**Kick-off: autonomous underwater vehicle for reef and seabed survey**

Our survey crews hire vehicles that they can't repair. We will build our own: an untethered vehicle that swims a programmed track and comes home with sonar, video and water data. We need five a year.

**Duty**
- Sea water, down to 250 m.
- 3.3 hours at 1.5 m/s, using 150 W in all. Our boats charge at 36 V.
- It must hold 3 m/s against a tide, and reach 4 m/s for 20 s to get clear of a boat.

**Size**
- At most 2.3 m long, 0.8 m wide and 0.9 m high, to fit the boats' racks.
- At most 90 kg, for the davit.

**What it carries**
- Two side-scan transducers from our stock, each 354 mm long with a 50 degree fan. From 5 m above the bottom, the blind strip may be at most 6 m to each side.
- A camera that sees the bottom.
- On some runs, a water probe of 22 mm diameter and 2 kg, in water that the vehicle hasn't stirred. The crew fits it on deck.

**When things go wrong**
- Without power it must float up, with or without the probe, with at least 0.5 kg of buoyancy to spare. We must then be able to find it by day and by night.
- A leak at the propulsion motor or at the sonar and camera must not reach the batteries.
- A swimmer must be able to stop it from outside, without tools.
- It will touch coral. The steering surfaces must take knocks, and crews must be able to change them on deck with hand tools.

**Cost**
- Aim for 40,000 euros a vehicle in parts and outside work, without the sonar. We have no money for dedicated high-volume tooling.

Processes and suppliers are open. Our workshop does the assembly, so everything inside must be reachable with ordinary tools.

The designer's answer:

**What the sea and the tide ask**

I size for 305 m, 22% beyond the brief: 3.1 MPa. The water's worst load on a fin is a dive plane at full lift in a 4.5 m/s sprint. Dynamic pressure is 10.4 kPa, and 0.026 m² at a lift coefficient of 1 gives 270 N.

Stations are in mm forward of the main hull joint.

**One dry hull, or bottles in a flooded shell**

A pressure bottle 280 mm across and 1 m long floats only 63 kg (0.0616 m³ × 1,025). The rest would need foam, and each fin drive its own housing. I make the whole body the pressure hull: 330 mm at its fattest, on one arc of 2,130 mm radius, so all drives sit dry.

The wall is 7 mm: 3.07 × 165 / 7 = 72 MPa, in A356 that yields at 165. I estimate buckling at 8 MPa, still to be tested.

Turning the forward hull from billet would start with 143 kg of aluminium (340 mm × 585 mm). The cost aim and five a year choose sand casting, with only the joints and seats machined.

The body splits at stations 0 and 105. The short middle ring carries the forward tray on its lugs, so the tray is loaded and screwed on in the open. Ring and tray then slide into the forward hull together.

**Three dry rooms**

Hull, thruster and nose with boom are sealed from each other. The motor mount's cross wall is 10 mm thick. With the thruster flooded at 305 m it sees 1.24 × 3.1 × (44/10)² = 74 MPa as a freely supported plate, perhaps double at the cable gland's hole, in 6061-T6 that yields at 240. The nose's 8 mm wall, with the nose flooded, sees 1.24 × 3.1 × (32/8)² = 62 MPa, perhaps double at its connectors.

**Sonar and probe ahead of the hull**

Transducers let into the hull would need two 354 mm pockets in the pressure wall. A 56 mm boom ahead of the nose avoids that, keeps them 1.6 m from the propeller, and puts the probe ahead of the hull. It costs length, which the brief allows. Both beds look 20° down, so the fan's lower edge is at 45° and 5 m is blind to each side from 5 m up.

**Turning four fins in a narrow hull**

The plane seats are 184 mm apart, the rudder seats 164. Each rod reaches 76 mm inward, which leaves 32 and 12 mm between opposite rods: no room for motors in line. Each 65 mm stepper therefore stands beside its rod, on a bracket gripped on the cartridge, and drives a gear sector at 12:1. All four drives are alike.

| Axis | Needs | Has |
|---|---|---|
| Dive plane | 270 N × 30 mm = 8.1, plus 2.4 friction: 10.5 N m | 15 N m; 17.7 peak |
| Rudder | 5 + 2.4 = 7.4 N m | the same |
| Propeller | 0.7 N m at 1.5 m/s, 3.2 at 3.3, 6 at 4.5 | 3.2 N m; 6.5 peak |

The drive's figure is 1.555 N m × 12 × 0.95 = 17.7, of which 85% remains at full speed.

The rod is 12 mm. Just under its collar it carries 270 × 104.5 = 28 N m, or about 170 MPa; cold-drawn bar yields at 380. The outer bush takes 270 × 161 / 48 = 906 N, or 5.4 MPa.

The blades are rubber on an aluminium frame that ends 36 mm short of a plane's tip, so the tip gives when it hits coral. One cross bolt holds each blade.

**Thruster**

A frameless motor drives the propeller directly; a reducer would add a stage to lubricate and seal. The propeller has a ring round its tips, against coral and hands. At 670 rpm its 140 mm pitch advances 1.56 m/s, so 1.5 m/s relies on the slower water behind the hull.

**Batteries as ballast**

Lithium would run longer, but costs more, and part of the saved weight would return as lead. Three 12 V, 18 Ah lead gel blocks in series give 36 V, and their 16.8 kg lie low. The run time overturns this choice, as the table shows. Charging gas goes to a catalyst and a relief valve; that hydrogen stays under 4% in the hull must be measured before release. Six lead plates under the aft tray trim the vehicle for the probe. When the probe stays ashore, a lead weight as heavy in water takes its place in the clips, as moving plates would mean opening the hull. This clip weight is 130 mm long, 22 thick in the clips and up to 50 between them. It comes in the vehicle's box and isn't drawn.

**Pieces, materials and processes**

| Pieces | Material | Process, and what it asks |
|---|---|---|
| Hulls, middle ring, mast | A356 | sand cast; thick metal at joints, machined seats |
| Motor mount, nose, flange, boom, thruster can, cartridges | 6061-T6 | turned, then milled; round shapes |
| Whip base, motor brackets, fin frames | 6061-T6 | milled |
| Trays, decks, shelves, cradle, tail clamps | 5052-H32 | laser cut and bent; one thickness a piece |
| Rods, shaft, pinions, boom cap | stainless 316 | turned; pinions hobbed |
| Sectors | 7075-T6 | milled, broached, hobbed |
| Propeller, tail planes, fairing | PA12 | nylon powder printing; no tooling |
| Blades | CR rubber | moulded on their frames |
| Pod tube, window | acrylic | turned, polished |
| Pod ends, bushes | acetal | turned |

Bought: steppers, thruster motor, 6201 bearings, face seal, wet connectors, computer, radio, strobe, pinger, sensors, batteries, anode, stop grip.

**Cables**

The thruster's pair is 6 mm² and lies in the bilge, away from the compass. The minus lead returns beside the battery links, so the loop is small. One 12 mm motor cable passes the cross wall in a gland. Leads of parts fixed in a hull reach that hull's mouth and are plugged in with the tray drawn out. The antenna cable runs outside, along the spine and up the mast.

**Assembly and service**

1. Weld the mast to the forward hull, heat treat, machine, paint, proof test.
2. Fit the cartridges from outside, the motors on their brackets through each hull's wide end, the rods from outside, and the sectors through the open nose or tail.
3. Load the trays outside. Screw the forward one to the middle ring, plug in, slide home.
4. Bolt the thruster and its mount to the aft hull from inside, then fit the aft tray.
5. Close the main joint with eight slanted M6 screws. The sea presses it shut.
6. Add nose, boom, stop grip, blades, tail, propeller and pod.
7. Vacuum test hull, thruster and nose, each through its own port, then trim in sea water. The pod has no such port, so it must go through a pressure tank before it is fitted.

**Check against the brief**

| Target | Verdict |
|---|---|
| 250 m | To be tested; sized for 305 m |
| 3.3 h at 150 W | Missed: 36 V × 18 Ah × 70% = 454 Wh, or 3.0 h at best, since gel blocks give their full 18 Ah only when drained more slowly. 3.3 h would draw 76% or more, which shortens battery life. Lithium iron phosphate blocks of 20 Ah must replace them (495 / 36 / 70% = 19.6), with cell protection that carries a sprint, and lead, at least as low, for the lost weight. At about 2.6 kg a block that is 3 × 3 = 9 kg, while the free seats take 12 plates, or 6.7 kg, and only forward: where the lead goes must be worked out |
| 150 W at 1.5 m/s, 36 V | To be tested. Thruster 72 W and 12 V loads 48 W leave 30 W for losses, steppers and the lamp. The blocks suit the boats' 36 V; whether the chargers suit lithium must be asked |
| Hold 3 m/s; 4 m/s for 20 s | To be tested; estimates are 3.3 m/s, and 4.5 m/s for 30 s |
| 2.3 × 0.8 × 0.9 m | Met: 2.015 × 0.680 × 0.783 m |
| 90 kg | Met: 77 kg in the weight budget with the clip weight, about 80 once trimmed to float by 0.6 |
| Blind strip 6 m | Met when level: 5 m. To be tested under way: at cruise the propeller's torque alone would heel it about 6°, which makes 6.2 m on one side, so the dive planes work against each other to hold it level. That takes 0.7 / (2 × 0.2) = 1.8 N from each, of the 30 N that a plane can give at that speed |
| Camera | Met by daylight: it looks down and 22° forward. Missed in the dark and at depth, as there is no lamp. One rated for 250 m must be added under the hull, within the 150 W and the 60 − 48 = 12 W that the converter has to spare. A trial from 5 m up must first show how much light the camera needs, and how far from the lens the lamp must stand so that it doesn't light the haze |
| Probe | Met on deck: two spring clips take it by hand, the nearer about 100 mm ahead of the fairing. The clip weight comes out for it, and the lead plates stay. Up to 0.189 litre of lead gives that weight 0.189 × 10.3 = 1.9 kg in water, enough for any 2 kg probe, and it is trimmed to match; it sits as high, and costs as much lift and righting moment. Clean water is to be tested, as the boom's tip runs 164 mm ahead of the front clip |
| Floats with 0.5 kg | To be tested; the estimate is 0.6 kg with the probe or the clip weight, less the paint. If that falls short, or the pod stays under, a lead plate of 0.56 kg comes out |
| Found by day and night | Missed if the main batteries are dead, as only the pinger has its own cell. A 12 V reserve battery must feed strobe, GPS and radio then, sized for the longest search, which the crews must name: 24 h at 7 W take 168 Wh, or 14 Ah. Its place and weight must be worked out together with the lithium blocks. With power for strobe, GPS and radio, to be tested: 0.6 kg lifts only 0.59 litre out of the water, and the pod is 0.63 |
| Leaks kept apart | To be tested. The walls hold by calculation and the thruster's gland is rated at 40 bar, but the nose's two connectors still need a pressure test |
| Stop from outside | To be tested. A rubber grip with its own magnet sits in a cup on the port skin, 0.66 m ahead of the propeller, and pulling it off stops the vehicle. In the cup the magnet lies about 15 mm from a switch that feels it at 25. A switch tripped by a passing magnet would ask the swimmer to carry one, or to unscrew the start cap, 0.23 m ahead of the propeller. The compass is calibrated with the grip in place |
| Blades changed on deck | Met: one bolt each. Resistance to knocks isn't shown: 380 × 170 / 245 = 264 N on a plane's tip bends the rod, and over 36 mm of rubber that takes up at most 9.5 J of the 90 J that 80 kg carry at 1.5 m/s. A link that gives before the rod, and that crews can change on deck, must be added, then tested |
| Inside reachable with ordinary tools | Met at the camera: its threaded ring has two slots, 4 mm wide, so that a flat bar turns it, where pin holes would need a pin spanner. Elsewhere to be tested |
| Five a year, no high-volume tooling | Met: patterns and simple blade moulds only |
| Cost | Not costed: quotes for parts and outside work must be summed against the 40,000 euros. Sand casting, printed nylon and four equal fin drives serve it; the dearer batteries don't |

**Weak spots that remain**

- A sprint's current disturbs the compass by an estimated 0.7 to 2.4 µT; the computer corrects for it by the measured current.
- The guard wire over the conductivity cell must be sprung out of the hull before the nose comes off.
- The stainless boom cap sits on a bare aluminium boom, far from the anode at the tail. Corrosion will show there first, so the boom must get a zinc anode of its own.
- The whip base hangs on one bolt, and friction keeps its angle. A second bolt must fix it.
- Coral that knocks the stop grip off ends the run: the vehicle stops and floats up. The crews have yet to say whether that suits them.
- With the probe or the clip weight, the centre of gravity lies only an estimated 8.5 mm below the centre of buoyancy, so at most 80 × 9.81 × 0.0085 = 6.7 N m rights the vehicle. At 3.3 m/s the propeller's 3.2 N m would heel it 29°, and a sprint's 6 N m 64°. The dive planes have separate drives, and the computer sets them against each other to hold it level. In a sprint that takes 6 / (2 × 0.2) = 15 N of a plane's 270, but from rest they have no grip: the computer must raise the torque with the speed, and sea trials must prove it.

The model that follows still lacks four things that the table asks for: the lithium blocks with their lead, the lamp, the reserve battery and the blades' weak link. It also lacks the boom's anode and the whip base's second bolt. All of them hold up its release.

design.py (build123d, millimetres) builds the pieces and their assembly, and ends with product, the parts list, where each made piece names the folder of its shop programs. Its other words: bodies: what moves as one, the first standing still; joins: how the copies of a body hold; joints: a tree, each at 0 in the pose drawn; couples: gears, screws, belts and cables; cables: drawn only; order: each copy with the way it comes from, and how far; show: about six seconds of the product at work; stands: false if it is held, hung or bolted down; yearly: how many are made in a year; spec: the ratings, loads, sizes and flows of such a product; drives: what moves each axis; tools: tool points with their payload; balances: it walks, flies, swims or balances. Part 1 of 4:

FILE: design.py
"""An autonomous underwater survey vehicle with side-scan boom, bow planes, rudders and a ring propeller.

Stations (x) run forward from the main hull joint, y points to port, heights (z) count from the hull's axis.
"""
from collections import namedtuple
from functools import cache
from itertools import accumulate
from math import acos, atan, atan2, cos, degrees, exp, hypot, pi, radians, sin, sqrt, tan

from build123d import *


X, Y, Z = Vector(1, 0, 0), Vector(0, 1, 0), Vector(0, 0, 1)
AXIS_Z = 278  # the lower rudder's tip is on the floor
FIT = 0.04  # comes off the radius of a turned spigot
TIP_GAP = 0.3  # at the tail and at the boom's root only the shoulder seats, and the spigot's tip stands so far off

# ---- Hull: one arc from tail cone to nose joint
HULL_R, HULL_ARC, FATTEST = 165, 2130, 120
WALL = 7  # 72 MPa at a depth of 305 m, in A356-T6 that yields at 165; it buckles at 8 MPa of sea pressure
CONE_X, TAIL_X, JOINT_X, RING_X, NOSE_X = -575, -470, 0, 105, 690
MAIN_R, MAIN_FIT, MAIN_LONG, MAIN_INNER = 140, 0.08, 25, 131  # spigots of the two large joints
MAIN_CORD, MAIN_ROOT, MAIN_GROOVE, MAIN_GROOVE_AT = 5.33, 135.5, 7.1, 9  # ISO 3601-2
END_R, END_CORD, END_ROOT, END_GROOVE = 75, 3.53, 72.25, 4.8  # nose and tail joints
CORD, GLAND, GROOVE = 2.5, 2, 3.4  # all small O-rings: cord, gland depth, groove width
LEAD, HULL_LEAD = (0.8, 2.2), (1.3, 5)  # width and length of the lead-ins, 20 and 15 degrees; each opens wider than its O-ring stands
CAN_RELIEF, BELL_RELIEF, CAP_RELIEF, POD_RELIEF = 10, 7.5, 8, 9  # so deep these bores are wider than the O-ring, which passes their screw holes untouched
PRY_D, PRY_DEEP = 16, 3  # notches on top and underneath, for levering the large joints apart
JOINT_SCREWS, JOINT_SLANT, JOINT_HEAD_BACK, JOINT_HEAD_DEEP, RECESS_D = 8, 20, 9, 6, 11
JOINT_SPOT_D, JOINT_SPOT_DEEP = 8, 1.5  # each slanted thread starts on a spot face inside the joint
LUG_Y, LUG_THICK, LUG_BOLT_Y, LUG_BOLT_Z = 104, 18, 112, 44  # lugs that carry the trays
TAIL_SPIGOT, TAIL_FLANGE, TAIL_BORE_R, TAIL_BOLT_R = 16, 10, 51, 58
TAIL_BOLT_ANGLES = (0, 45, 135, 180, 225, 315)
NOSE_SPIGOT, NOSE_BOLT_R, NOSE_HEAD_X, NOSE_RECESS_D = 18, 80.5, 700, 9.5
WET_THREAD, WET_PITCH, WET_SPOT_D, WET_BOSS_D = 12.7, 1.27, 26, 40  # 1/2-20 UNF seats of the wet connectors
ELBOW_SEAT, CELL_SEAT = (614, 103), (660, 91)  # station and height of each seat
DEPTH_SEAT, ALTIMETER_SEAT, VENT_SEAT = (500, -127), (452, -135), (-290, -121)
WET_BOSS, CELL_BOSS, WET_CLEAR, WET_NUT = 14, 18, 13, (17, 6)  # elbow and cell are aimed in plain holes and drawn down by a nut inside
CELL_PAD = (18, 20.5, 22)  # radii and height of the cell's boss, which keeps the hull's full wall round its spot face

# ---- Mast and pod
SADDLE_THICK, SADDLE_GAP, SADDLE_ROOT = 5, 0.1, 1.2  # the root gap of the weld takes up the scatter of both castings
SADDLE = [(176, 0), (200, 60), (290, 102), (390, 72), (460, 0)]  # half of its outline, from above
MAST_HALF, MAST_TOP = 9, 308
MAST = [(138, 236, 408, 14), (160, 248, 400, 12), (172, 260, 396, 10), (195, 263, 389, 9.5), (240, 263, 377, 9), (280, 263, 366, MAST_HALF)]  # height, trailing edge, leading edge, half thickness
MAST_HEAD = [MAST[-1], (302, 208, 360, MAST_HALF), (MAST_TOP, 208, 355, MAST_HALF)]
MAST_BOLTS = [(x, 301) for x in (265, 297, 329)]
MAST_TIE_Z, MAST_RAKE, MAST_DRAIN = (190, 243, 288), 15, (273, 184)
TIE_HOLE, TIE_SPOT, DRAIN_SPOT = 6, (9, 4.5), (7, 3.5)  # spot faces on the port cheek, where it slopes: diameter, and floor from the middle plane
SPINE_CABLE = 8
POD_Z, POD_R, POD_BORE, POD_FROM, POD_TO, POD_SPIGOT = 370, 34, 29, 206, 333, 18
POD_HOLLOW, POD_CAP, DOME_X, POD_SCREW_IN, POD_STEM_X = 16, 11, 345, 6.5, 341
POD_WAIST, POD_ROOM = 21, 5  # between its sealing bores the tube is 13 thick, for 10 MPa at 305 m; room behind the dome
POD_PLAY, POD_GRIP_IN = 0.1, 5  # the strobe is gripped by an O-ring in its bore
PATCH, PATCH_X, PATCH_Z = (25, 25, 7), 338, -2  # the GPS antenna lies level on a bracket in the dome
PATCH_SHEET, PATCH_WIDE, PATCH_FOOT, PATCH_TO, PATCH_BOLT, PATCH_WAY = 1.5, 26, -24, 352, (8, -20), (-11, 7)
STEM_D, STEM_CORD, STEM_GLAND, STEM_GROOVE = 10, 1.5, 1.2, 2.1  # cable stems of the pod and the sonar
CRADLE_THICK, CRADLE_FOOT, CRADLE_SHOULDER, CRADLE_LIP, CRADLE_START = 1.5, 295, 332, 6, 25
CRADLE_X, CHEEK_X, POD_TIE_X, POD_TIE_Z = (196, 345), (219, 307), (202, 314), 326
BASE_BOLT, SPLICE_BOLT = (222, 316), (331, 318)
BASE_X, BASE_R, BASE_ROUND, BASE_Z, TONGUE_TO, TONGUE_Z = 174, 21, 8, (300, 338), 234, (309, 323)
WHIP_TOP = 505

# ---- Nose and boom
SHOULDER_X, SHOULDER_R, FAIRING_WALL, FRONT_X, FRONT_R = 725, 77, 3, 770, 56
NOSE_RECESS, NOSE_WALL_X, NOSE_BORE = (705, 62), 713, 32
FLANGE_R, FLANGE_THICK, FLANGE_SPIGOT, FLANGE_BOLT_R = 48, 8, 12, 39
BOOM_FROM, BOOM_TO, BOOM_R, CAP_TO, CAP_R = 790, 1190, 28, 1236, 30
BOOM_BORE, BOOM_SPIGOT_R, BOOM_SPIGOT, BOOM_BOLT_R, CAP_SPIGOT, CAP_FLOOR = 10, 22, 16, 15, 19, 1230
SONAR_FROM, SONAR_TO, SONAR_Y, SONAR_BOLT_X, SONAR_BOLT_Z, SONAR_SEAM = 832, 1186, 14, (856, 1162), 15, 20
SONAR_CANT, SONAR_STAGGER, SONAR_STEM_X = 20, 5, 880  # both beds look down, so that a fan of 50 degrees leaves 5 m blind to each side at 5 m; staggered, their screws pass each other
CLIP_X, CLIP_SEAT, CLIP_Z, CLIP_WIDE, CLIP_STRIP = (958, 1065), 26, 58, 14, 1
CLIP_LEGS = [9.5, (105, 1.5), 20, (-55, 2), (80, 11), (-75, 2), 6]  # foot, leg, jaw and flare; the jaws stand 18 apart, and each presses a 22 mm probe with 35 N
FAIRING = [(SHOULDER_X, SHOULDER_R, SHOULDER_R), (748, 68, 68), (772, 58.5, 61), (792, 51, 63), (812, 42, 65), (830, 32, 65)]  # station, radius, top of the hump
HUMP_SPREAD, HUMP_R, HUMP_TO, FAIRING_SCREW_X = 30, 18, 853, 732
PROBE_ELBOW_X, PROBE_Z, PROBE_RISE = 806, 44, 17
SAE_SEAT, SAE_SPOT_D, SAE_D, SAE_DEEP, SAE_ANGLE = 25, 23, 14.05, 2.4, 12  # the elbow's port to SAE J1926-1, 1/2-20: spot face, and the cone that holds the O-ring
SAE_NECK, SAE_CORD, SAE_WASHER = 10.8, 1.83, (16, 0.8)  # its stud to SAE J1926-2, with O-ring 3-905, which the cone squeezes by 22%
WINDOW_X, WINDOW_THREAD, WINDOW_PITCH, WINDOW_DEEP, WINDOW_THICK, RING_THICK, CAMERA_D = 745, 36, 1.5, 17, 8, 7, 20
THERMO_SEAT, LOOP_X, LOOP_TOP, WIRE_D = (719, 76), (704, 736), 103, 3
GUARD_FEET, GUARD_TOP = ((640, -34), (707, 14)), 156
WIRE_SPOT_D, WIRE_SPOT_DEEP, LOOP_SEAT_Z = 6, 1.5, (82, 68)  # each leg of the wire guards stands in a spot face
NOSE_PLUG_Y, NOSE_PLUG_Z, NOSE_PROBE_X = 14, 12, 752  # the sonar's connector is to port, the other to starboard

# ---- Fin drives
PLANE_X, PLANE_SEAT, PLANE_ANGLE, PLANE_TRAVEL = 625, 92, 12, 25
RUDDER_X, RUDDER_SEAT, RUDDER_TRAVEL = -425, 82, 30
BOSS_D, BOSS_THICK = 58, 18
CARTRIDGE_R, CARTRIDGE_END, CARTRIDGE_PILOT, CARTRIDGE_FLANGE_R, CARTRIDGE_FLANGE, CARTRIDGE_BOLT_R = 13, -61, 12, 24, 6, 18.5
BUSH_R, BUSH_LONG, BUSH_FLANGE_R, BUSH_FLANGE, BUSH_SEAT = 8, 14, 10, 1.5, 1
ROD_R, ROD_END, ROD_TIP, COLLAR_R, BLADE_BOLT_Z, BLADE_BOLT_D = 6, -73, 50, 8, 36, 5
ROD_SQUARE, ROD_NECK_R, ROD_RAMP = 8, 5.25, 2  # the square drives the sector; its corners pass the seals without touching, and a ramp of 20 degrees opens them
SQUARE_PLAY = 0.06  # a side, off the rod; the sector's set screw takes it up
ROD_SEAL_Z = (-20, -28)
ROD_STUB, RETAINER = 3, (6, 12, 0.7, 5.3)  # E-clip DIN 6799 behind the sector, which keeps the rod in the hull: groove, outside, thickness, gap
MODULE, PINION_TEETH, WHEEL_TEETH, BACKLASH = 0.8, 18, 216, 0.06
MOTOR_OFFSET = MODULE * (PINION_TEETH + WHEEL_TEETH) / 2
SECTOR_TEETH, SECTOR_THICK, SECTOR_HUB_R = 41, 10, 14
PINION_THICK, PINION_HUB_R, PINION_HIGH, PINION_SCREW_Z = 10, 6, 16.5, 13.2
STOP_R, STOP_ANGLE, STOP_PIN, STOP_SLOT = 45, 32, 6, 7
BRACKET_HALF, BRACKET_NOSE_R, BRACKET_THICK, MOTOR_SEAT = 30, 22, 10, 7  # the motor stands on a step, so that its encoder clears the hull
HOME_AT, HOME_THREAD, FINE_PITCH = (14, 22), 8, 1
NEMA_SIDE, NEMA_HOLES, NEMA_PILOT, NEMA_SHAFT, NEMA_FLAT, MOTOR_LONG = 60, 47.14, 38.1, 6.35, 2.7, 65  # NEMA 24 frame with the NEMA 23 face
ENCODER_D, ENCODER_HIGH = 22, 9

# ---- Blades: height over the seat, leading and trailing edge behind the rod, thickness
PLANE_BLADE = [(-8, -68, 86, 17.5), (56, -46, 100, 17), (126, -10, 116, 12), (186, 38, 129, 8), (226, 86, 138, 5), (242, 116, 141, 3.5), (248, 132, 142, 2.4)]
RUDDER_BLADE = [(-8, -30, 64, 19), (50, -18, 69, 18.5), (106, 2, 74, 13), (154, 23, 78, 8), (180, 39, 80, 5.5), (192, 52, 81, 4), (196, 63, 80, 2.6)]
TRAILING_EDGE, ROOT_GAP = 1.2, 2
BLADE_PAD, BLADE_PAD_D, BLADE_WASHER = 9, 12, (5.3, 10, 1)  # bosses of the hub reach the skin: the bolt bears in 3 of metal a side, and its nut stands clear for a spanner
BLADE_LIP = 11.7  # grips the rod and keeps the sea out of its greased socket
FRAME_THICK, FRAME_WEB, FRAME_SKIN, FRAME_X, FRAME_Z, FRAME_HEEL, FRAME_KEY = 14, 6, 3, (-7.5, 20), (20, 59), 8, 10  # hub, inner and outer web of the frame in each blade
BEVEL_FROM = 46  # from this height the hub's nose is bevelled to stay under the skin
Web = namedtuple("Web", "heel tip_tail tip_nose knee keys steps")  # corners (behind the rod, height); the blade keys through its holes; from the knee on the web thins with the blade, in steps (length, thickness)
PLANE_FRAME = Web((60, 80), (110, 212), (80, 212), (8, 130), [(28, 88), (46, 115), (56, 145), (76, 174)], [(30, 5), (28, 4)])
RUDDER_FRAME = Web((46, 78), (62, 168), (39, 168), (13, 112), [(28, 95), (40, 135)], [])

# ---- Motor mount and thruster
MOUNT_HOLLOW, CROSS_WALL = 44, (-531, -521)  # this wall keeps a flooded thruster from the hull
WIRE_ANGLE, WIRE_R, MOTOR_CABLE, WIRE_D_HOLE = -45, 24, 12, 13  # the motor's cable runs straight through can, gland and wall; its plugs pass the wall's hole and lie in the hull with its slack
GLAND_BODY, GLAND_STEM, GLAND_PILOT = 21, (18, 12), (15, 2.5)  # the gland is potted on that cable, goes in with the can, and is shut in between can and wall; diameters and lengths
MOUNT_TEST_SEAT, TEST_SPOT_D = (-542, -56), 12  # thruster and nose each have a port for their own vacuum test
PORT_X, PORT_Y, PORT_WIDE, PORT_FRONT = -512, 54, 46, -484
CAN_R, CAN_TO, CAN_BORE, CAN_SPIGOT, CAN_SCREW_X = 41, -705, 35, 22, -568
BULKHEAD_X, STATOR_X, BELL_SPIGOT, BELL_TO, BELL_R, BELL_SCREW_X = -608, (-678, -618), 19, -725, 24, -700
BELL_BORE = CAN_BORE + 0.5  # the stator passes this sealing bore without touching it
BEARING_R, BEARING_WIDE, SEAL_R, SEAL_SEAT = 16, 10, 14, (-711, -705)  # 6201 bearings and a 12 mm face seal, which the sea presses on to its shoulder
SHAFT_R, ROTOR_SEAT_R, SHAFT_END, NUT_THREAD, PROP_WASHER = 6, 8, -779, 8, (21, 4)
DRIVER_FLATS, DRIVER_LONG, PIN_D = 24, 20, 4  # hexagon pinned to the shaft: it backs the face seal and drives the propeller
HUB_X, PROP_X, PROP_R, PROP_RING, PROP_PITCH, PROP_BLADES = (-763, -727), -745, 97, (2.5, 13), 140, 3
PROP_BLADE = [(12, 28, 7, 0), (35, 44, 6, 2), (60, 62, 4.5, 6), (82, 64, 3.5, 11), (98, 46, 3, 17)]  # radius, chord, thickness, skew
CLAMP_X, CLAMP_THICK, CLAMP_ROLL, CLAMP_EDGE, CLAMP_BOLT_Y, CLAMP_BOLT_X = (-684, -596), 2, 152, 68, 60, (-668, -612)
TAILPLANE_THICK = 8
TAILPLANE = [(66, -686, -596, 8), (106, -703, -618, 7), (150, -723, -658, 5.5), (178, -735, -697, 3.8), (188, -737, -722, 2.4)]  # span, trailing edge, leading edge, thickness
ANODE_BOLT_X, PINGER_X, PINGER_R, PINGER_BAND_X, HOSE_CLAMP_X = -604, (-700, -632), 20, -690, (-581, -591)

# ---- Trays and what they carry
SHEET, BEND_R = 3, 3
BATTERY_LONG, BATTERY_WIDE, BATTERY_HIGH, TERMINAL_Y, TERMINAL_Z = 167, 181, 77, 70, -24  # 12 V 18 Ah blocks, lying flat
SIDE_PLAY, STOP_PLAY = 1.5, 3.5  # round the batteries, which vary by 2; foam takes it up
TRAY_HALF, FLOOR_Z, WALL_TOP, LOW_WALL, EAR_Y, STOP_HALF, STOP_HIGH = BATTERY_WIDE / 2 + SIDE_PLAY, -88, 54, -62, 121, 45, 26
FORWARD_BAY, AFT_BAY = (70, 404), (-182, -15)
DECK_Z, SHELF_Z, COMPASS_Z, CHANNEL, DECK_BOLT_Z, SHELF_BOLT_Z = -4, 60, 92, 30, 12, 41
TRAY_UNDER, DECK_UNDER = FLOOR_Z - SHEET, DECK_Z - SHEET
FORWARD_DECK, AFT_DECK, COMPUTER_SHELF, COMPASS_SHELF = (80, 497), (-292, -25), (40, 350), (-175, -105)
FORWARD_DECK_BOLTS, AFT_DECK_BOLTS, COMPUTER_SHELF_BOLTS, COMPASS_SHELF_BOLTS = (160, 275, 385), (-160, -45), (160, 325), (-160, -120)
FORWARD_GROMMETS, AFT_GROMMETS, GROMMET_HOLE = [(421, 66), (421, -66)], [(-202, 15)], 22
SHELF_WINDOWS = [(115, 0, 90), (210, 0, 50), (290, 0, 56)]  # under computer and radio, where weight is least wanted
# Trim: six lead plates of 0.56 kg on the aft one of three seats that take six each. With the 2 kg probe in the clips, or the clip weight in its place, it floats level with 0.6 kg to spare.
WEIGHT_X, WEIGHT_STACKS, WEIGHT_STUDS, WEIGHT_SLIDE = (330, 180, -140), (0, 0, 6), 60, 15  # sliding a stack on its studs is the fine trim
MAGNET_X = -70  # the stop switch lies on the inside of the port skin, 10 under its face and far from the propeller
CUP_D, CUP_BORE, CUP_Y, CUP_DRAIN = 36, 24, (152.5, 159, 172), 4.5  # a cup cast on the skin over the switch holds the stop grip: root, floor and rim; drained, so that the sea can't hold the grip in
LEAK_X = (172, -54)  # the lowest place of each hull
Box3 = namedtuple("Box3", "x y z long wide high holes")  # a module's place, its case and its tapped holes; at DECK_UNDER it hangs
COMPUTER = Box3(70, 0, SHELF_Z, 240, 110, 52, [(x, y) for x in (-15, 105) for y in (-42, 42)])
RADIO = Box3(290, 0, SHELF_Z, 110, 90, 40, [(x, y) for x in (-45, 45) for y in (-35, 35)])
COMPASS = Box3(-140, 0, COMPASS_Z, 64, 50, 26, [(-22, 0), (22, 0)])  # high in the aft hull, 170 from the thruster's power stage
CATALYST = Box3(-140, 50, COMPASS_Z, 40, 24, 14, [(-12, 0), (12, 0)])
CONVERTER = Box3(175, 0, DECK_Z, 128, 60, 26, [(x, y) for x in (-50, 50) for y in (-22, 22)])
POWER_SWITCH = Box3(344, 0, DECK_Z, 80, 60, 46, [(-30, 0), (30, 0)])
MONITOR = Box3(325, 52, DECK_Z, 40, 24, 28, [(-12, 0), (12, 0)])
THRUSTER_CARD = Box3(-260, -20, DECK_UNDER, 50, 100, 30, [(0, -40), (0, 40)])
RELAY = Box3(-260, 56, DECK_UNDER, 44, 32, 36, [(-14, 0), (14, 0)])
STANDOFF, BOARD_THICK = 8, 1.6
BOARD_Z = DECK_UNDER + STANDOFF
CONTROL_BOARD = Box3(-90, 0, BOARD_Z, 120, 110, BOARD_THICK, [*[(x, y) for x in (-55, 55) for y in (-50, 50)], (0, 0)])  # turned about, so that the rudders' sockets lie in the hull's mouth
IO_BOARD = Box3(451, 0, BOARD_Z, 84, 90, BOARD_THICK, [(x, y) for x in (-37, 37) for y in (-40, 40)])
CONTROL_PLUGS = {"upper rudder": (-52, -12), "lower rudder": (-52, 12), "upper home": (-52, -33), "lower home": (-52, 33), "port plane": (52, -34), "starboard plane": (52, 34),
                 "upper encoder": (-40, -47), "lower encoder": (-40, 47), "computer": (50, 0), "supply": (32, 47), "thruster card": (1, 47), "relay": (-15, 47), "thruster leak": (-52, 0),
                 "magnet": (-25, -47), "forward leak": (35, -47), "aft leak": (18, -47)}
DRIVERS = {"starboard plane": (32, 34), "port plane": (32, -34), "upper rudder": (-32, -12), "lower rudder": (-32, 12)}  # each chip lies in line with its socket
GAP_PAD = (18, 18, 5.5)  # under each driver, squeezed to 5: it leads the chip's heat into the deck
IO_PLUGS = {"nose": (35, 0), "port home": (35, 26), "starboard home": (35, -26), "depth": (12, -38), "altimeter": (6, 38), "cell": (21, 38), "supply": (-35, -25), "computer": (-33, 6),
            "port encoder": (-9, 38), "starboard encoder": (-9, -38), "monitor": (-24, 38)}


# ======== Helpers

def skin(x, under=0):
    """The hull's radius at a station, or that of a surface so far under it."""
    return HULL_R - HULL_ARC + sqrt((HULL_ARC - under) ** 2 - (x - FATTEST) ** 2)


def at(point, z_dir=Z, x_dir=None):
    z_dir = Vector(z_dir)
    return Location(Plane(Vector(point), x_dir=x_dir or (Y if abs(z_dir.Y) < 0.9 else X).cross(z_dir), z_dir=z_dir))


def radial(angle):
    """The way out from the hull's axis; 0 is port, 90 is up."""
    return Vector(0, cos(radians(angle)), sin(radians(angle)))


def around(count, first=0):
    return [first + 360 * k / count for k in range(count)]


def polar(r, angle):
    return Vector(r * cos(radians(angle)), r * sin(radians(angle)))


def outline(points, plane=Plane.XY):
    """A face through points; a third number is the radius of the arc that leads to its point, positive if it turns right."""
    edges = []
    for a, b in zip(points[-1:] + points[:-1], points):
        p, q = Vector(*a[:2]), Vector(*b[:2])
        if len(b) > 2:
            rise = abs(b[2]) - sqrt(b[2] ** 2 - (q - p).length ** 2 / 4)
            edges.append(Edge.make_three_point_arc(p, (p + q) / 2 + Z.cross(q - p).normalized() * (rise if b[2] > 0 else -rise), q))
        elif (q - p).length > 1e-6:
            edges.append(Edge.make_line(p, q))
    return Face(Wire(edges)).moved(plane.location)


def turn(profile, axis=Axis.X, mode=Mode.ADD):
    """Revolves a profile of (place along the axis, radius)."""
    revolve(outline(profile, Plane.XY if axis == Axis.X else Plane.ZX), axis, mode=mode)


def spigot(shoulder, long, r, root=None, wide=GROOVE, fit=FIT, tip=3, relief=0):
    """The profile from a shoulder to the tip of a spigot for a bore of radius r, with its O-ring groove and lead-in, and a step that fills the bore's relief."""
    way, end, root = (1 if long > 0 else -1), shoulder + long, root or r - GLAND
    near, far, step = end - way * (tip + wide), end - way * tip, shoulder + way * (relief - 0.2)
    foot = [(shoulder, r + LEAD[0] - fit), (step, r + LEAD[0] - fit), (step, r - fit)] if relief else [(shoulder, r - fit)]
    return [*foot, (near, r - fit), (near, root), (far, root), (far, r - fit), (end - way * 1.2, r - fit), (end, r - fit - 0.7)]


def ring_at(tip_end, way, wide=GROOVE, tip=3):
    """Where the O-ring of such a spigot lies."""
    return tip_end - way * (tip + wide / 2)


def mouth(face, way, r, lead=LEAD, relief=0):
    """The lead-in of a sealing bore that runs from face along way; it begins behind the relief, in which the screw holes lie."""
    wide = r + lead[0]
    return [(face, wide + 0.4), (face + 0.4 * way, wide)] * bool(relief) + [(face + relief * way, wide), (face + (relief + lead[1]) * way, r)]


def belt(circles, grow=0, plane=Plane.XY):
    """The face inside a band drawn round circles (x, y, r), given anticlockwise."""
    ways = [atan2(b[1] - a[1], b[0] - a[0]) - acos((a[2] - b[2]) / hypot(b[0] - a[0], b[1] - a[1])) for a, b in zip(circles, circles[1:] + circles[:1])]
    on = lambda c, way: Vector(c[0], c[1]) + polar(c[2] + grow, degrees(way))
    edges = []
    for k, c in enumerate(circles):
        wrap = (ways[k] - ways[k - 1]) % (2 * pi)
        edges.append(Edge.make_three_point_arc(on(c, ways[k - 1]), on(c, ways[k - 1] + wrap / 2), on(c, ways[k])))
        edges.append(Edge.make_line(on(c, ways[k]), on(circles[(k + 1) % len(circles)], ways[k])))
    return Face(Wire(edges)).moved(plane.location)


def strip(start, heading, legs, thick, plane=Plane.XY):
    """The section of bent sheet, which lies left of its path. A leg is a length, or a bend (degrees to the left, inner radius)."""
    here, sides = Vector(*start), ([], [])
    for leg in legs:
        left = polar(1, heading + 90)
        if isinstance(leg, tuple):
            angle, r = leg
            centre = here + left * (r + thick if angle > 0 else -r)
            for side, p in zip(sides, (here, here + left * thick)):
                side.append(Edge.make_three_point_arc(*[centre + (p - centre).rotate(Axis.Z, angle * k) for k in (0, 0.5, 1)]))
            here, heading = centre + (here - centre).rotate(Axis.Z, angle), heading + angle
        else:
            for side, p in zip(sides, (here, here + left * thick)):
                side.append(Edge.make_line(p, p + polar(leg, heading)))
            here += polar(leg, heading)
    ends = [Edge.make_line(sides[0][k] @ t, sides[1][k] @ t) for k, t in ((0, 0), (-1, 1))]
    return Face(Wire([*sides[0], *sides[1], *ends])).moved(plane.location)


def even(rows, count):
    """Rows at even steps along curves that pass through the given ones without overshoot, for a fair loft."""
    steps = [hypot(b[0] - a[0], max(abs(v - u) for u, v in zip(a[1:], b[1:]))) for a, b in zip(rows, rows[1:])]
    rates = [[(v - u) / h for u, v in zip(a, b)] for a, b, h in zip(rows, rows[1:], steps)]
    slopes = [rates[0], *([2 * p * q / (p + q) if p * q > 0 else 0 for p, q in zip(a, b)] for a, b in zip(rates, rates[1:])), rates[-1]]
    out = []
    for i in range(count - 1):
        s, k = i * sum(steps) / (count - 1), 0
        while s > steps[k]:
            s, k = s - steps[k], k + 1
        t, h = s / steps[k], steps[k]
        out.append([(1 + 2 * t) * (1 - t) ** 2 * a + t * (1 - t) ** 2 * h * p + t * t * (3 - 2 * t) * b + t * t * (t - 1) * h * q for a, b, p, q in zip(rows[k], rows[k + 1], slopes[k], slopes[k + 1])])
    return [*out, rows[-1]]


def foil(nose, tail, thick, plane):
    """A symmetric NACA section with a blunt trailing edge."""
    def half(u):
        return 5 * thick * (0.2969 * sqrt(u) - 0.126 * u - 0.3516 * u ** 2 + 0.2843 * u ** 3 - 0.1036 * u ** 4) + u * TRAILING_EDGE / 2
    steps = range(-8, 9)
    points = [(nose + (tail - nose) * (k / 8) ** 2, half((k / 8) ** 2) * (1 if k > 0 else -1)) for k in steps]
    return Face(Wire([Edge.make_spline([Vector(p) for p in points], parameters=list(steps)), Edge.make_line(points[-1], points[0])])).moved(plane.location)


def tooth_gap(teeth):
    """The room between two involute teeth of 20 degrees, centred on +x."""
    pitch_r = MODULE * teeth / 2
    base, root, out = pitch_r * cos(radians(20)), pitch_r - 1.25 * MODULE, pitch_r + 1.3 * MODULE
    involute = lambda r: tan(acos(base / r)) - acos(base / r)
    half = lambda r: degrees((pi * MODULE / 2 + BACKLASH) / (2 * pitch_r) + involute(max(r, base)) - involute(pitch_r))
    foot = max(base, root + 0.3 * MODULE)
    edges = [Edge.make_line(polar(root, -0.6 * half(foot)), polar(root, 0.6 * half(foot))), Edge.make_line(polar(out, -half(out)), polar(out, half(out)))]
    for s in (1, -1):
        edges.append(Edge.make_three_point_arc(*[polar(r, s * half(r)) for r in (foot, pitch_r, out)]))
        edges.append(Edge.make_tangent_arc(polar(foot, s * half(foot)), -(edges[-1] % 0), polar(root, s * 0.6 * half(foot))))
    return Face(Wire(edges))


PITCH = {3: 0.5, 4: 0.7, 5: 0.8, 6: 1, 8: 1.25, 20: 1.5, WET_THREAD: WET_PITCH, WINDOW_THREAD: WINDOW_PITCH}
CLEAR = {3: 3.4, 4: 4.5, 5: 5.5, 6: 6.6, 8: 8.4}
Bore = namedtuple("Bore", "at along d depth tap tap_depth sink ream pitch", defaults=(0, 0, 0, 0, 0))  # a drilled hole; along points into the work; pitch: if not the usual one


def tapped(point, along, size, long, through=False):
    core = round((size - PITCH[size]) * 20) / 20
    return Bore(Vector(point), Vector(along), core, long + PITCH[size] * (3 if through else 2.5), size, long + 2 * PITCH[size] * through)


def plain(point, along, d, depth, sink=0):
    return Bore(Vector(point), Vector(along), d, depth, sink=sink)


def reamed(point, along, d, depth):
    return Bore(Vector(point), Vector(along), round(d - 0.2, 1), depth, ream=d)


def drill(holes):
    """Cuts holes with their drill points, threads and countersinks."""
    tools = []
    for h in holes:
        r, top = (h.ream or h.d) / 2, (h.tap or h.ream or h.d) / 2
        lip = [(-1, h.sink / 2 + 1), (h.sink / 2 - top, top)] if h.sink else [(-1, top)]
        thread = [(h.tap_depth, top), (h.tap_depth, r)] if h.tap else []
        section = outline([(-1, 0), *lip, *thread, (h.depth, r), (h.depth + 0.6 * r, 0)], Plane.ZX)
        tools.append(Solid.revolve(section, 360, Axis.Z).moved(at(h.at, h.along)))
    add(tools, mode=Mode.SUBTRACT)


def spot_drill(holes, d):
    """Cuts holes in a slope, each from the floor of a spot face."""
    for h in holes:
        post(h.at, -h.along, d, d, Mode.SUBTRACT)
    drill(holes)


def post(point, way, d, long, mode=Mode.ADD):
    """A cylinder that stands on a point."""
    add(Solid.make_cylinder(d / 2, long).moved(at(point, way)), mode=mode)


def hexagon(flats, place, long, mode=Mode.ADD):
    """A six-sided prism that stands on a place; two flats face its y."""
    extrude(outline([tuple(polar(flats / sqrt(3), a))[:2] for a in around(6)], Plane(place)), long, dir=place.z_axis.direction, mode=mode)


def block(xs, ys, zs, mode=Mode.ADD):
    add(Solid.make_box(*[abs(b - a) for a, b in (xs, ys, zs)], Plane((min(xs), min(ys), min(zs)))), mode=mode)


CUT = Mode.SUBTRACT

# ======== Places that several pieces share

Fin = namedtuple("Fin", "name x seat out inward angle travel")
FINS = [Fin("starboard plane", PLANE_X, PLANE_SEAT, -Y, -X, PLANE_ANGLE, PLANE_TRAVEL), Fin("port plane", PLANE_X, PLANE_SEAT, Y, -X, -PLANE_ANGLE, PLANE_TRAVEL),
        Fin("upper rudder", RUDDER_X, RUDDER_SEAT, Z, X, 0, RUDDER_TRAVEL), Fin("lower rudder", RUDDER_X, RUDDER_SEAT, -Z, X, 0, RUDDER_TRAVEL)]
PLANES, RUDDERS = FINS[:2], FINS[2:]
RATIO = WHEEL_TEETH // PINION_TEETH
CARTRIDGE_BOLTS = [polar(CARTRIDGE_BOLT_R, a) for a in around(3)]
MOTOR_BOLTS = [Vector(x, y) * NEMA_HOLES / 2 for x in (-1, 1) for y in (-1, 1)]
LUG_BOLTS = [(y, z) for y in (-LUG_BOLT_Y, LUG_BOLT_Y) for z in (-LUG_BOLT_Z, LUG_BOLT_Z)]


def seat(fin):
    return at(X * fin.x + fin.out * fin.seat, fin.out, fin.inward)


def spot(place, x=0, y=0, z=0):
    return (place * Pos(x, y, z)).position


def joint_screws(seam):
    """Where the head of each slanted screw bears, and the way it points."""
    x = seam - JOINT_HEAD_BACK
    return [(X * x + radial(a) * (skin(x) - JOINT_HEAD_DEEP), X * cos(radians(JOINT_SLANT)) - radial(a) * sin(radians(JOINT_SLANT))) for a in around(JOINT_SCREWS, 180 / JOINT_SCREWS)]


JOINT_GRIP = JOINT_HEAD_BACK / cos(radians(JOINT_SLANT))
NOSE_BOLTS = [radial(a) * NOSE_BOLT_R for a in around(4, 45)]
TAIL_BOLTS = [radial(a) * TAIL_BOLT_R for a in TAIL_BOLT_ANGLES]
FLANGE_BOLTS = [radial(a) * FLANGE_BOLT_R for a in around(6)]
BOOM_BOLTS = [radial(a) * BOOM_BOLT_R for a in around(4, 45)]
TAIL_FLANGE_X = TAIL_X + TAIL_SPIGOT + TAIL_FLANGE
NOSE_SLOPE = degrees(atan((SHOULDER_R - FAIRING_WALL - FRONT_R) / (FRONT_X - SHOULDER_X)))


def on_nose(x, angle):
    """A point of the cone under the fairing, and the way out there."""
    r = FRONT_R + (FRONT_X - x) * tan(radians(NOSE_SLOPE))
    return X * x + radial(angle) * r, X * sin(radians(NOSE_SLOPE)) + radial(angle) * cos(radians(NOSE_SLOPE))


FAIRING_BOLTS = [on_nose(FAIRING_SCREW_X, a) for a in around(8, 22.5)]
FAIRING_SEAT = 2.4  # from the cone to the screw heads
WINDOW_AT, WINDOW_OUT = on_nose(WINDOW_X, -90)
CAN_BOLTS = [(X * CAN_SCREW_X, radial(a)) for a in (0, 90, 180)]
CAN_BOLT_SEAT = 47
BELL_BOLTS = [(X * BELL_SCREW_X, radial(a)) for a in around(3, -90)]
CAP_BOLTS = [(X * (BOOM_TO + 5), way) for way in (Y, -Y, Z, -Z)]
SONAR_BOLTS = [(x + s * SONAR_STAGGER, s * SONAR_BOLT_Z) for x in SONAR_BOLT_X for s in (-1, 1)]
SONAR_BEDS = [Rot(-SONAR_CANT, 0, 0), Rot(180 + SONAR_CANT, 0, 0)]  # port, starboard
GUARD_HOLES = [Vector(x, y, sqrt(r * r - y * y)) for (x, y), r in zip(GUARD_FEET, (skin(GUARD_FEET[0][0]), 82))]
LOOP_FOOT, GUARD_DEEP = 62, 6
GUARD_SEATS = [p - Z * WIRE_SPOT_DEEP for p in GUARD_HOLES]
WIRE_AT = radial(WIRE_ANGLE) * WIRE_R


def small_port(point, along, bore):
    """A radial M6 port from a spot face into a bore of that radius."""
    return Bore(Vector(point), along, 5, -along.dot(Vector(point)) - bore + 2, 6, 10)


# ======== Hull

def male_end(seam):
    """Shoulder, spigot and O-ring groove of a large joint."""
    return spigot(seam, MAIN_LONG, MAIN_R, MAIN_ROOT, MAIN_GROOVE, MAIN_FIT, MAIN_LONG - MAIN_GROOVE_AT - MAIN_GROOVE) + [(seam + MAIN_LONG, MAIN_INNER)]


def female_end(seam):
    return [(seam + MAIN_LONG + 2, MAIN_R), *mouth(seam, 1, MAIN_R, HULL_LEAD)[::-1]]


FORWARD_INSIDE = [(NOSE_X - NOSE_SPIGOT - 2, END_R), (642, skin(642, WALL)), (158, skin(158, WALL), WALL - HULL_ARC)]
FORWARD_HULL = [(RING_X, skin(RING_X)), (NOSE_X, skin(NOSE_X), HULL_ARC), *mouth(NOSE_X, -1, END_R, HULL_LEAD), *FORWARD_INSIDE, *female_end(RING_X)]
RING_INSIDE = [(RING_X - 6, MAIN_INNER), (RING_X - 13, 146), (68, skin(68, WALL)), (48, skin(48, WALL), WALL - HULL_ARC)]
MIDDLE_RING = [(JOINT_X, skin(JOINT_X)), (RING_X, skin(RING_X), HULL_ARC), *male_end(RING_X), *RING_INSIDE, *female_end(JOINT_X)]
AFT_INSIDE = [(JOINT_X - 6, MAIN_INNER), (JOINT_X - 13, 142), (-40, skin(-40, WALL)), (TAIL_FLANGE_X + 8, skin(TAIL_FLANGE_X + 8, WALL), WALL - HULL_ARC), (TAIL_FLANGE_X, 72)]
AFT_HULL = [(TAIL_X, skin(TAIL_X)), (JOINT_X, skin(JOINT_X), HULL_ARC), *male_end(JOINT_X), *AFT_INSIDE, (TAIL_FLANGE_X, TAIL_BORE_R),
            (TAIL_X + TAIL_SPIGOT, TAIL_BORE_R), (TAIL_X + TAIL_SPIGOT, END_R), *mouth(TAIL_X, 1, END_R, HULL_LEAD)[::-1]]


def hull_body(start, end, under=0):
    """The solid inside the skin, or inside a surface so far under it."""
    return Solid.revolve(outline([(start, 0), (start, skin(start, under)), (end, skin(end, under), HULL_ARC - under), (end, 0)]), 360, Axis.X)


def saddle_plan(grow, z):
    """The saddle's outline from above."""
    middle = Vector(300, 0)
    points = [Vector(x, y) for x, y in SADDLE] + [Vector(x, -y) for x, y in SADDLE[-2:0:-1]]
    return Face(Wire([Edge.make_spline([p + (p - middle).normalized() * grow + Z * z for p in points], periodic=True)]))


def saddle_patch(grow, under, over=None, draft=0):
    """What lies within the saddle's outline, outside one surface under the skin and inside another."""
    patch = Solid.make_loft([saddle_plan(grow - draft, 100).outer_wire(), saddle_plan(grow + draft, 180).outer_wire()], True).cut(hull_body(150, 490, under))
    return (patch if over is None else patch & hull_body(140, 500, over)).solid()


def bosses(fins, seats):
    """Cast pads inside the hull, for the fin cartridges and the wet connectors."""
    pads = [Solid.make_cone(BOSS_D / 2 - 1, BOSS_D / 2 + 1, 34).moved(seat(f) * Pos(0, 0, -BOSS_THICK)) for f in fins]
    pads += [Solid.make_cone(WET_BOSS_D / 2 - 2, WET_BOSS_D / 2 + 2, 20).moved(at((x, 0, z), Z * z) * Pos(0, 0, -WET_BOSS)) for x, z in seats]
    inside = hull_body(TAIL_X + TAIL_SPIGOT + 2, NOSE_X, WALL / 2)
    return [(pad & inside).solid() for pad in pads]


def forward_pads():
    guard = Solid.make_cone(8, 10, 20).moved(Pos(GUARD_HOLES[0] - Z * 14)) & hull_body(RING_X, NOSE_X, WALL / 2)
    cell = Solid.make_cone(*CELL_PAD).moved(Pos(CELL_SEAT[0], 0, CELL_SEAT[1] - CELL_BOSS)) & hull_body(RING_X, FORWARD_INSIDE[0][0], WALL / 2)
    return [*bosses(PLANES, [ELBOW_SEAT, DEPTH_SEAT, ALTIMETER_SEAT]), guard.solid(), cell.solid(), saddle_patch(12, WALL + SADDLE_THICK, WALL - 2)]


def saddle_bed():
    return saddle_patch(SADDLE_ROOT, SADDLE_THICK, draft=2)


def aft_pads():
    return bosses(RUDDERS, [VENT_SEAT])


def lugs(seam, stock=0):
    """Two segments inside a spigot, to which a tray is screwed."""
    disc = Solid.make_cylinder(MAIN_INNER + 2, LUG_THICK + stock).moved(at(X * (seam + MAIN_LONG - LUG_THICK), X))
    return disc.cut(Solid.make_box(400, 2 * LUG_Y, 400, Plane((-100, -LUG_Y, -200)))).solids()


def cartridge_holes(fin):
    return [tapped(spot(seat(fin), p.X, p.Y), -fin.out, 4, 12) for p in CARTRIDGE_BOLTS]


def wet_hole(place, long=15):
    x, z = place
    if place in (ELBOW_SEAT, CELL_SEAT):
        return plain((x, 0, z), -Z, WET_CLEAR, CELL_BOSS + 1)
    return tapped((x, 0, z), (Z * -z).normalized(), WET_THREAD, long, through=True)


FIN_SEAT = [(-BOSS_THICK - 2, 0), (-BOSS_THICK - 2, CARTRIDGE_R), (-0.7, CARTRIDGE_R), (0, CARTRIDGE_R + 0.7), (0, CARTRIDGE_FLANGE_R + 0.3), (25, CARTRIDGE_FLANGE_R + 0.3), (25, 0)]


def cut_seats(fins, seats):
    for fin in fins:
        add(Solid.revolve(outline(FIN_SEAT, Plane.ZX), 360, Axis.Z).moved(seat(fin)), mode=CUT)
        drill(cartridge_holes(fin))
    for x, z in seats:
        post((x, 0, z), Z * z, WET_SPOT_D, 15, CUT)
        drill([wet_hole((x, z))])


def joint_threads(seam):
    return [tapped(head + way * (JOINT_GRIP + JOINT_SPOT_DEEP), way, 6, 11) for head, way in joint_screws(seam)]


def lug_holes(seam):
    return [tapped((seam + MAIN_LONG, y, z), -X, 6, LUG_THICK, through=True) for y, z in LUG_BOLTS]


def cut_recesses(seam):
    for head, way in joint_screws(seam):
        r = RECESS_D / 2
        extrude(outline([(20, r), (0, r), (0, -r, -r), (20, -r)], Plane(head, x_dir=X - way * way.X, z_dir=-way)), 60, dir=-way, mode=CUT)
    drill([plain(head, way, CLEAR[6], JOINT_GRIP + 1.5) for head, way in joint_screws(seam)])


def cut_pry_notches(seam):
    for way in Z, -Z:
        post(X * seam + way * skin(seam), X, PRY_D, PRY_DEEP, CUT)


NOSE_THREADS = [tapped(X * NOSE_X + p, -X, 5, 12) for p in NOSE_BOLTS]
HULL_GUARD_HOLE, NOSE_GUARD_HOLE = (plain(p, -Z, WIRE_D + 0.1, GUARD_DEEP + 0.3) for p in GUARD_SEATS)
TAIL_HOLES = [plain(X * (TAIL_X + TAIL_SPIGOT) + p, X, CLEAR[6], TAIL_FLANGE + 1) for p in TAIL_BOLTS]


def make_forward_hull():
    with BuildPart() as hull:
        turn(FORWARD_HULL)
        add(forward_pads())
        add(saddle_bed(), mode=CUT)
        cut_seats(PLANES, [ELBOW_SEAT, CELL_SEAT, DEPTH_SEAT, ALTIMETER_SEAT])
        cut_pry_notches(RING_X)
        spot_drill(joint_threads(RING_X), JOINT_SPOT_D)
        spot_drill([HULL_GUARD_HOLE], WIRE_SPOT_D)
        drill(NOSE_THREADS)
    return hull.part


def make_middle_ring():
    with BuildPart() as ring:
        turn(MIDDLE_RING)
        add(lugs(RING_X))
        cut_recesses(RING_X)
        cut_pry_notches(JOINT_X)
        spot_drill(joint_threads(JOINT_X), JOINT_SPOT_D)
        drill(lug_holes(RING_X))
    return ring.part


def make_aft_hull():
    with BuildPart() as hull:
        turn(AFT_HULL)
        add([*aft_pads(), *lugs(JOINT_X)])
        post((MAGNET_X, CUP_Y[0], 0), Y, CUP_D, CUP_Y[2] - CUP_Y[0])
        post((MAGNET_X, CUP_Y[1], 0), Y, CUP_BORE, CUP_D, CUT)
        cut_seats(RUDDERS, [VENT_SEAT])
        cut_recesses(JOINT_X)
        drill([*lug_holes(JOINT_X), *TAIL_HOLES, plain((MAGNET_X, CUP_Y[1] + 4, -CUP_D / 2), Z, CUP_DRAIN, 8)])
    return hull.part


MOUNT_TIP = TAIL_X + TAIL_SPIGOT - TIP_GAP
MOTOR_MOUNT = [(CONE_X, skin(CONE_X)), (TAIL_X, skin(TAIL_X), HULL_ARC), *spigot(TAIL_X, MOUNT_TIP - TAIL_X, END_R, END_ROOT, END_GROOVE),
               (MOUNT_TIP, MOUNT_HOLLOW + 1), (MOUNT_TIP - 1, MOUNT_HOLLOW), (CROSS_WALL[1], MOUNT_HOLLOW), (CROSS_WALL[1], 0),
               (CROSS_WALL[0], 0), (CROSS_WALL[0], CAN_BORE), *mouth(CONE_X, 1, CAN_BORE, relief=CAN_RELIEF)[::-1]]
MOUNT_THREADS = [tapped(X * MOUNT_TIP + p, -X, 6, 12) for p in TAIL_BOLTS]
MOUNT_WIRE_HOLE = reamed(X * CROSS_WALL[0] + WIRE_AT, X, GLAND_STEM[0], CROSS_WALL[1] - CROSS_WALL[0] + 2)._replace(sink=GLAND_STEM[0] + 1.6)
MOUNT_TEST_HOLE = small_port((MOUNT_TEST_SEAT[0], 0, MOUNT_TEST_SEAT[1]), Z, CAN_BORE)
PORT_HOLES = [tapped((PORT_X, s * PORT_Y, 0), -Y * s, WET_THREAD, PORT_Y - MOUNT_HOLLOW + 1, through=True) for s in (1, -1)]
PORT_POCKET = [(CONE_X, PORT_WIDE / 2), (PORT_FRONT - 12, PORT_WIDE / 2), (PORT_FRONT, PORT_WIDE / 2 - 12, 12), (PORT_FRONT, 12 - PORT_WIDE / 2), (PORT_FRONT - 12, -PORT_WIDE / 2, 12), (CONE_X, -PORT_WIDE / 2)]
MOUNT_SCREW_HOLES = [plain(p + way * CAN_BOLT_SEAT, -way, CLEAR[4], CAN_BOLT_SEAT - CAN_BORE + 1) for p, way in CAN_BOLTS]


def make_motor_mount():
    with BuildPart() as mount:
        turn(MOTOR_MOUNT)
        for s in (1, -1):
            extrude(outline(PORT_POCKET, Plane.XZ.offset(-s * PORT_Y)), 40, dir=Y * s, mode=CUT)
        for p, way in CAN_BOLTS:
            post(p + way * CAN_BOLT_SEAT, way, 8, 10, CUT)
        post(MOUNT_TEST_HOLE.at, -Z, TEST_SPOT_D, 10, CUT)
        drill([*MOUNT_THREADS, MOUNT_WIRE_HOLE, MOUNT_TEST_HOLE, *PORT_HOLES, *MOUNT_SCREW_HOLES])
    return mount.part


# ======== Mast and pod

def mast_section(z, tail, nose, half):
    """A round nose, flat cheeks and a tapered tail."""
    front, back = nose - 26, tail + 42
    edges = [Edge.make_spline([Vector(front, -half, z), Vector(nose, 0, z), Vector(front, half, z)], [X * 44, Y * 1.7 * half, X * -44], parameters=[0, 1, 2], scale=False),
             Edge.make_line((front, half, z), (back, half, z)), Edge.make_tangent_arc((back, half, z), -X, (tail + 1.6, 1.8, z)),
             Edge.make_three_point_arc((tail + 1.6, 1.8, z), (tail, 0, z), (tail + 1.6, -1.8, z)),
             Edge.make_tangent_arc((back, -half, z), -X, (tail + 1.6, -1.8, z)), Edge.make_line((back, -half, z), (front, -half, z))]
    return Face(Wire(edges))


def leading_edge(z):
    return MAST[-1][2] + (MAST[-1][0] - z) * tan(radians(MAST_RAKE))


TIE_BACK = 8  # of the tie holes, from the leading edge
MAST_TIES = [at((leading_edge(z), 0, z), Z.rotate(Axis.Y, -MAST_RAKE), X.rotate(Axis.Y, -MAST_RAKE)) for z in MAST_TIE_Z]
MAST_HOLES = [plain((x, MAST_HALF, z), -Y, CLEAR[4], 2 * MAST_HALF + 1) for x, z in MAST_BOLTS]
MAST_TIE_HOLES = [plain(spot(tie, -TIE_BACK, TIE_SPOT[1]), -Y, TIE_HOLE, TIE_SPOT[1] + MAST_HALF + 1) for tie in MAST_TIES]
MAST_DRAIN_HOLE = plain((MAST_DRAIN[0], DRAIN_SPOT[1], MAST_DRAIN[1]), -Y, CLEAR[4], DRAIN_SPOT[1] + MAST_HALF)


@cache
def mast_casting():
    with BuildPart() as mast:
        loft([mast_section(*row) for row in even(MAST, 14)])
        loft([mast_section(*row) for row in MAST_HEAD], ruled=True)
        add(hull_body(150, 490, SADDLE_THICK / 2), mode=CUT)
        add(saddle_patch(0, SADDLE_THICK - SADDLE_GAP, 0, draft=2))
    return mast.part


def make_mast():
    with BuildPart() as mast:
        add(mast_casting())
        spot_drill(MAST_TIE_HOLES, TIE_SPOT[0])
        spot_drill([MAST_DRAIN_HOLE], DRAIN_SPOT[0])
        drill(MAST_HOLES)
    return mast.part


def cradle_legs():
    """Up the mast's head, outward, and round the pod."""
    start, r = radians(CRADLE_START), 2 + CRADLE_THICK
    flat = (POD_R * sin(start) - MAST_HALF - r * (1 - sin(start))) / cos(start)
    foot = POD_Z - POD_R * cos(start) - flat * sin(start) - r * cos(start) - CRADLE_FOOT
    return [foot, (90 - CRADLE_START, 2), flat, (CRADLE_START - 90, POD_R), CRADLE_LIP]


CRADLE_HOLES, TIE_SLOT = [*MAST_BOLTS, BASE_BOLT, SPLICE_BOLT], (6, 3)


def make_starboard_cradle():
    with BuildPart() as cradle:
        extrude(strip((-MAST_HALF, CRADLE_FOOT), 90, cradle_legs(), CRADLE_THICK, Plane.YZ.offset(CHEEK_X[0])), CHEEK_X[1] - CHEEK_X[0], dir=X)
        block(CRADLE_X, (-MAST_HALF - CRADLE_THICK, -MAST_HALF), (CRADLE_FOOT, CRADLE_SHOULDER))
        with BuildSketch(Plane.XZ):
            with Locations(*CRADLE_HOLES):
                Circle(CLEAR[4] / 2)
            with Locations(*[(x, POD_TIE_Z) for x in POD_TIE_X]):
                Rectangle(*TIE_SLOT)
        extrude(amount=MAST_HALF + 2 * CRADLE_THICK, mode=CUT)
    return cradle.part


def make_port_cradle():
    with BuildPart() as cradle:
        add(make_starboard_cradle())
        mirror(about=Plane.XZ, mode=Mode.REPLACE)
    return cradle.part


POD_BOLTS = {end: [(X * x, way) for way in (Y, -Y)] for end, x in (("cap", POD_FROM + POD_SCREW_IN), ("dome", POD_TO - POD_SCREW_IN))}
DOME_FACE = POD_TO - POD_SPIGOT

WAIST_X = POD_FROM + POD_SPIGOT + 1, DOME_FACE - POD_ROOM
POD_TUBE = [(POD_FROM, POD_R), (POD_TO, POD_R), *mouth(POD_TO, -1, POD_BORE, relief=POD_RELIEF), (WAIST_X[1], POD_BORE), (WAIST_X[1], POD_WAIST), (WAIST_X[0], POD_WAIST), (WAIST_X[0], POD_BORE),
            *mouth(POD_FROM, 1, POD_BORE, relief=POD_RELIEF)[::-1]]
POD_TUBE_HOLES = [plain(p + way * POD_R, -way, CLEAR[3], 7) for end in POD_BOLTS.values() for p, way in end]
POD_THREADS = {end: [tapped(p + way * (POD_BORE + LEAD[0]), -way, 3, 8.5) for p, way in bolts] for end, bolts in POD_BOLTS.items()}
DOME_FLOOR, GRIP_ROOT = DOME_X + 16, POD_HOLLOW - POD_PLAY + GLAND
POD_GRIP = POD_FROM + POD_SPIGOT - POD_GRIP_IN
PATCH_BOLTS = [Vector(DOME_FACE, s * PATCH_BOLT[0], PATCH_BOLT[1]) for s in (1, -1)]
PATCH_THREADS = [tapped(p, X, 3, 8) for p in PATCH_BOLTS]


def grip_groove(x, way):
    return [(x + way * side * GROOVE / 2, r) for side, r in ((-1, POD_HOLLOW), (-1, GRIP_ROOT), (1, GRIP_ROOT), (1, POD_HOLLOW))]


POD_DOME = [*spigot(POD_TO, -POD_SPIGOT, POD_BORE, relief=POD_RELIEF)[::-1], (POD_TO, POD_R), (DOME_X, POD_R), (DOME_X + POD_R, 0, POD_R), (DOME_FLOOR, 0), (DOME_FLOOR, POD_HOLLOW),
            *mouth(DOME_FACE, 1, POD_HOLLOW)[::-1]]
DOME_STEM_HOLE = reamed((POD_STEM_X, 0, -POD_R), Z, STEM_D, 21)._replace(sink=STEM_D + 2)
POD_END = [(POD_FROM - POD_CAP, 0), (POD_FROM - POD_CAP, POD_R - 2), (POD_FROM - POD_CAP + 2, POD_R, 2), (POD_FROM, POD_R), *spigot(POD_FROM, POD_SPIGOT, POD_BORE, relief=POD_RELIEF),
           *mouth(POD_FROM + POD_SPIGOT, -1, POD_HOLLOW), *grip_groove(POD_GRIP, -1), (POD_FROM, POD_HOLLOW), (POD_FROM, 0)]


def make_pod_tube():
    with BuildPart() as tube:
        turn(POD_TUBE)
        drill(POD_TUBE_HOLES)
    return tube.part


def make_pod_dome():
    with BuildPart() as dome:
        turn(POD_DOME)
        drill([*POD_THREADS["dome"], *PATCH_THREADS, DOME_STEM_HOLE])
    return dome.part


def make_pod_cap():
    with BuildPart() as cap:
        turn(POD_END)
        drill(POD_THREADS["cap"])
    return cap.part


PATCH_LEGS = [PATCH_TO - DOME_FACE - PATCH_SHEET, (90, PATCH_SHEET), PATCH_Z - PATCH_FOOT - 2 * PATCH_SHEET]
PATCH_HOLES = [*[(p.Y, p.Z, CLEAR[3]) for p in PATCH_BOLTS], (0, *PATCH_WAY)]


def make_antenna_bracket():
    """A level shelf, which is the antenna's ground plane, and a foot with a hole for the leads."""
    with BuildPart() as bracket:
        extrude(strip((PATCH_TO, PATCH_Z), 180, PATCH_LEGS, PATCH_SHEET, Plane.XZ), PATCH_WIDE / 2, both=True)
        for y, z, d in PATCH_HOLES:
            post((DOME_FACE, y, z), -X, d, PATCH_SHEET, CUT)
    return bracket.part


WHIP_STUD, WHIP_LEAD_Z, WHIP_LEAD_D = 8, TONGUE_Z[1] + 1.8, 3
WELL_D, WELL_TOP = 16, BASE_Z[1] - WHIP_STUD + 1  # the lead is soldered to the stud from below, and this well is then potted
BASE_HOLES = [tapped((BASE_X, 0, BASE_Z[1]), -Z, 6, WHIP_STUD, through=True), plain((BASE_BOLT[0], MAST_HALF, BASE_BOLT[1]), -Y, CLEAR[4], 20),
              plain((BASE_X + BASE_R, 0, WHIP_LEAD_Z), -X, WHIP_LEAD_D, BASE_R - WELL_D / 2 + 1)]


def tongue_outline():
    with BuildSketch() as tongue:
        with Locations((BASE_X, 0)):
            Circle(BASE_R)
            Rectangle(TONGUE_TO - BASE_X, 2 * MAST_HALF, align=(Align.MIN, Align.CENTER))
        fillet([v for v in tongue.vertices() if BASE_X < v.X < TONGUE_TO], 4)
    return tongue.sketch


def make_whip_base():
    with BuildPart() as base:
        post((BASE_X, 0, BASE_Z[0]), Z, 2 * BASE_R, BASE_Z[1] - BASE_Z[0])
        fillet(base.edges().sort_by(Axis.Z)[0], BASE_ROUND)
        extrude(Pos(0, 0, TONGUE_Z[0]) * tongue_outline(), TONGUE_Z[1] - TONGUE_Z[0], dir=Z)
        post((BASE_X, 0, BASE_Z[0]), Z, WELL_D, WELL_TOP - BASE_Z[0], CUT)
        drill(BASE_HOLES)
    return base.part


# ======== Nose and boom

NOSE_BODY = [*spigot(NOSE_X, -NOSE_SPIGOT, END_R, END_ROOT, END_GROOVE)[::-1], (NOSE_X, skin(NOSE_X)), (SHOULDER_X, SHOULDER_R), (SHOULDER_X, SHOULDER_R - FAIRING_WALL), (FRONT_X, FRONT_R),
             *mouth(FRONT_X, -1, NOSE_BORE), (NOSE_WALL_X, NOSE_BORE), (NOSE_WALL_X, 0), (NOSE_RECESS[0], 0), NOSE_RECESS, (NOSE_X - NOSE_SPIGOT, NOSE_RECESS[1] + 4)]
NOSE_SCREW_HOLES = [plain(X * NOSE_HEAD_X + p, -X, CLEAR[5], NOSE_HEAD_X - NOSE_X + 0.5) for p in NOSE_BOLTS]
NOSE_FRONT_HOLES = [tapped(X * FRONT_X + p, -X, 5, 10) for p in FLANGE_BOLTS]
THERMO_HOLE, NOSE_TEST_HOLE = (small_port(X * THERMO_SEAT[0] + out * THERMO_SEAT[1], -out, NOSE_BORE) for out in (Z, -Y))
NOSE_PLUGS = [Vector(NOSE_RECESS[0], s * NOSE_PLUG_Y, NOSE_PLUG_Z) for s in (-1, 1)]
NOSE_JIG_HOLES = [*[tapped(p, X, WET_THREAD, NOSE_WALL_X - NOSE_RECESS[0], through=True) for p in NOSE_PLUGS], *[tapped(p, -way, 3, 7) for p, way in FAIRING_BOLTS]]
LOOP_FEET = [Vector(LOOP_X[0], 0, LOOP_FOOT + 12), Vector(LOOP_X[1], 0, LOOP_FOOT)]
NOSE_WIRE_HOLES = [NOSE_GUARD_HOLE, *[plain((p.X, 0, z), -Z, WIRE_D + 0.1, z - p.Z + 0.3) for p, z in zip(LOOP_FEET, LOOP_SEAT_Z)]]
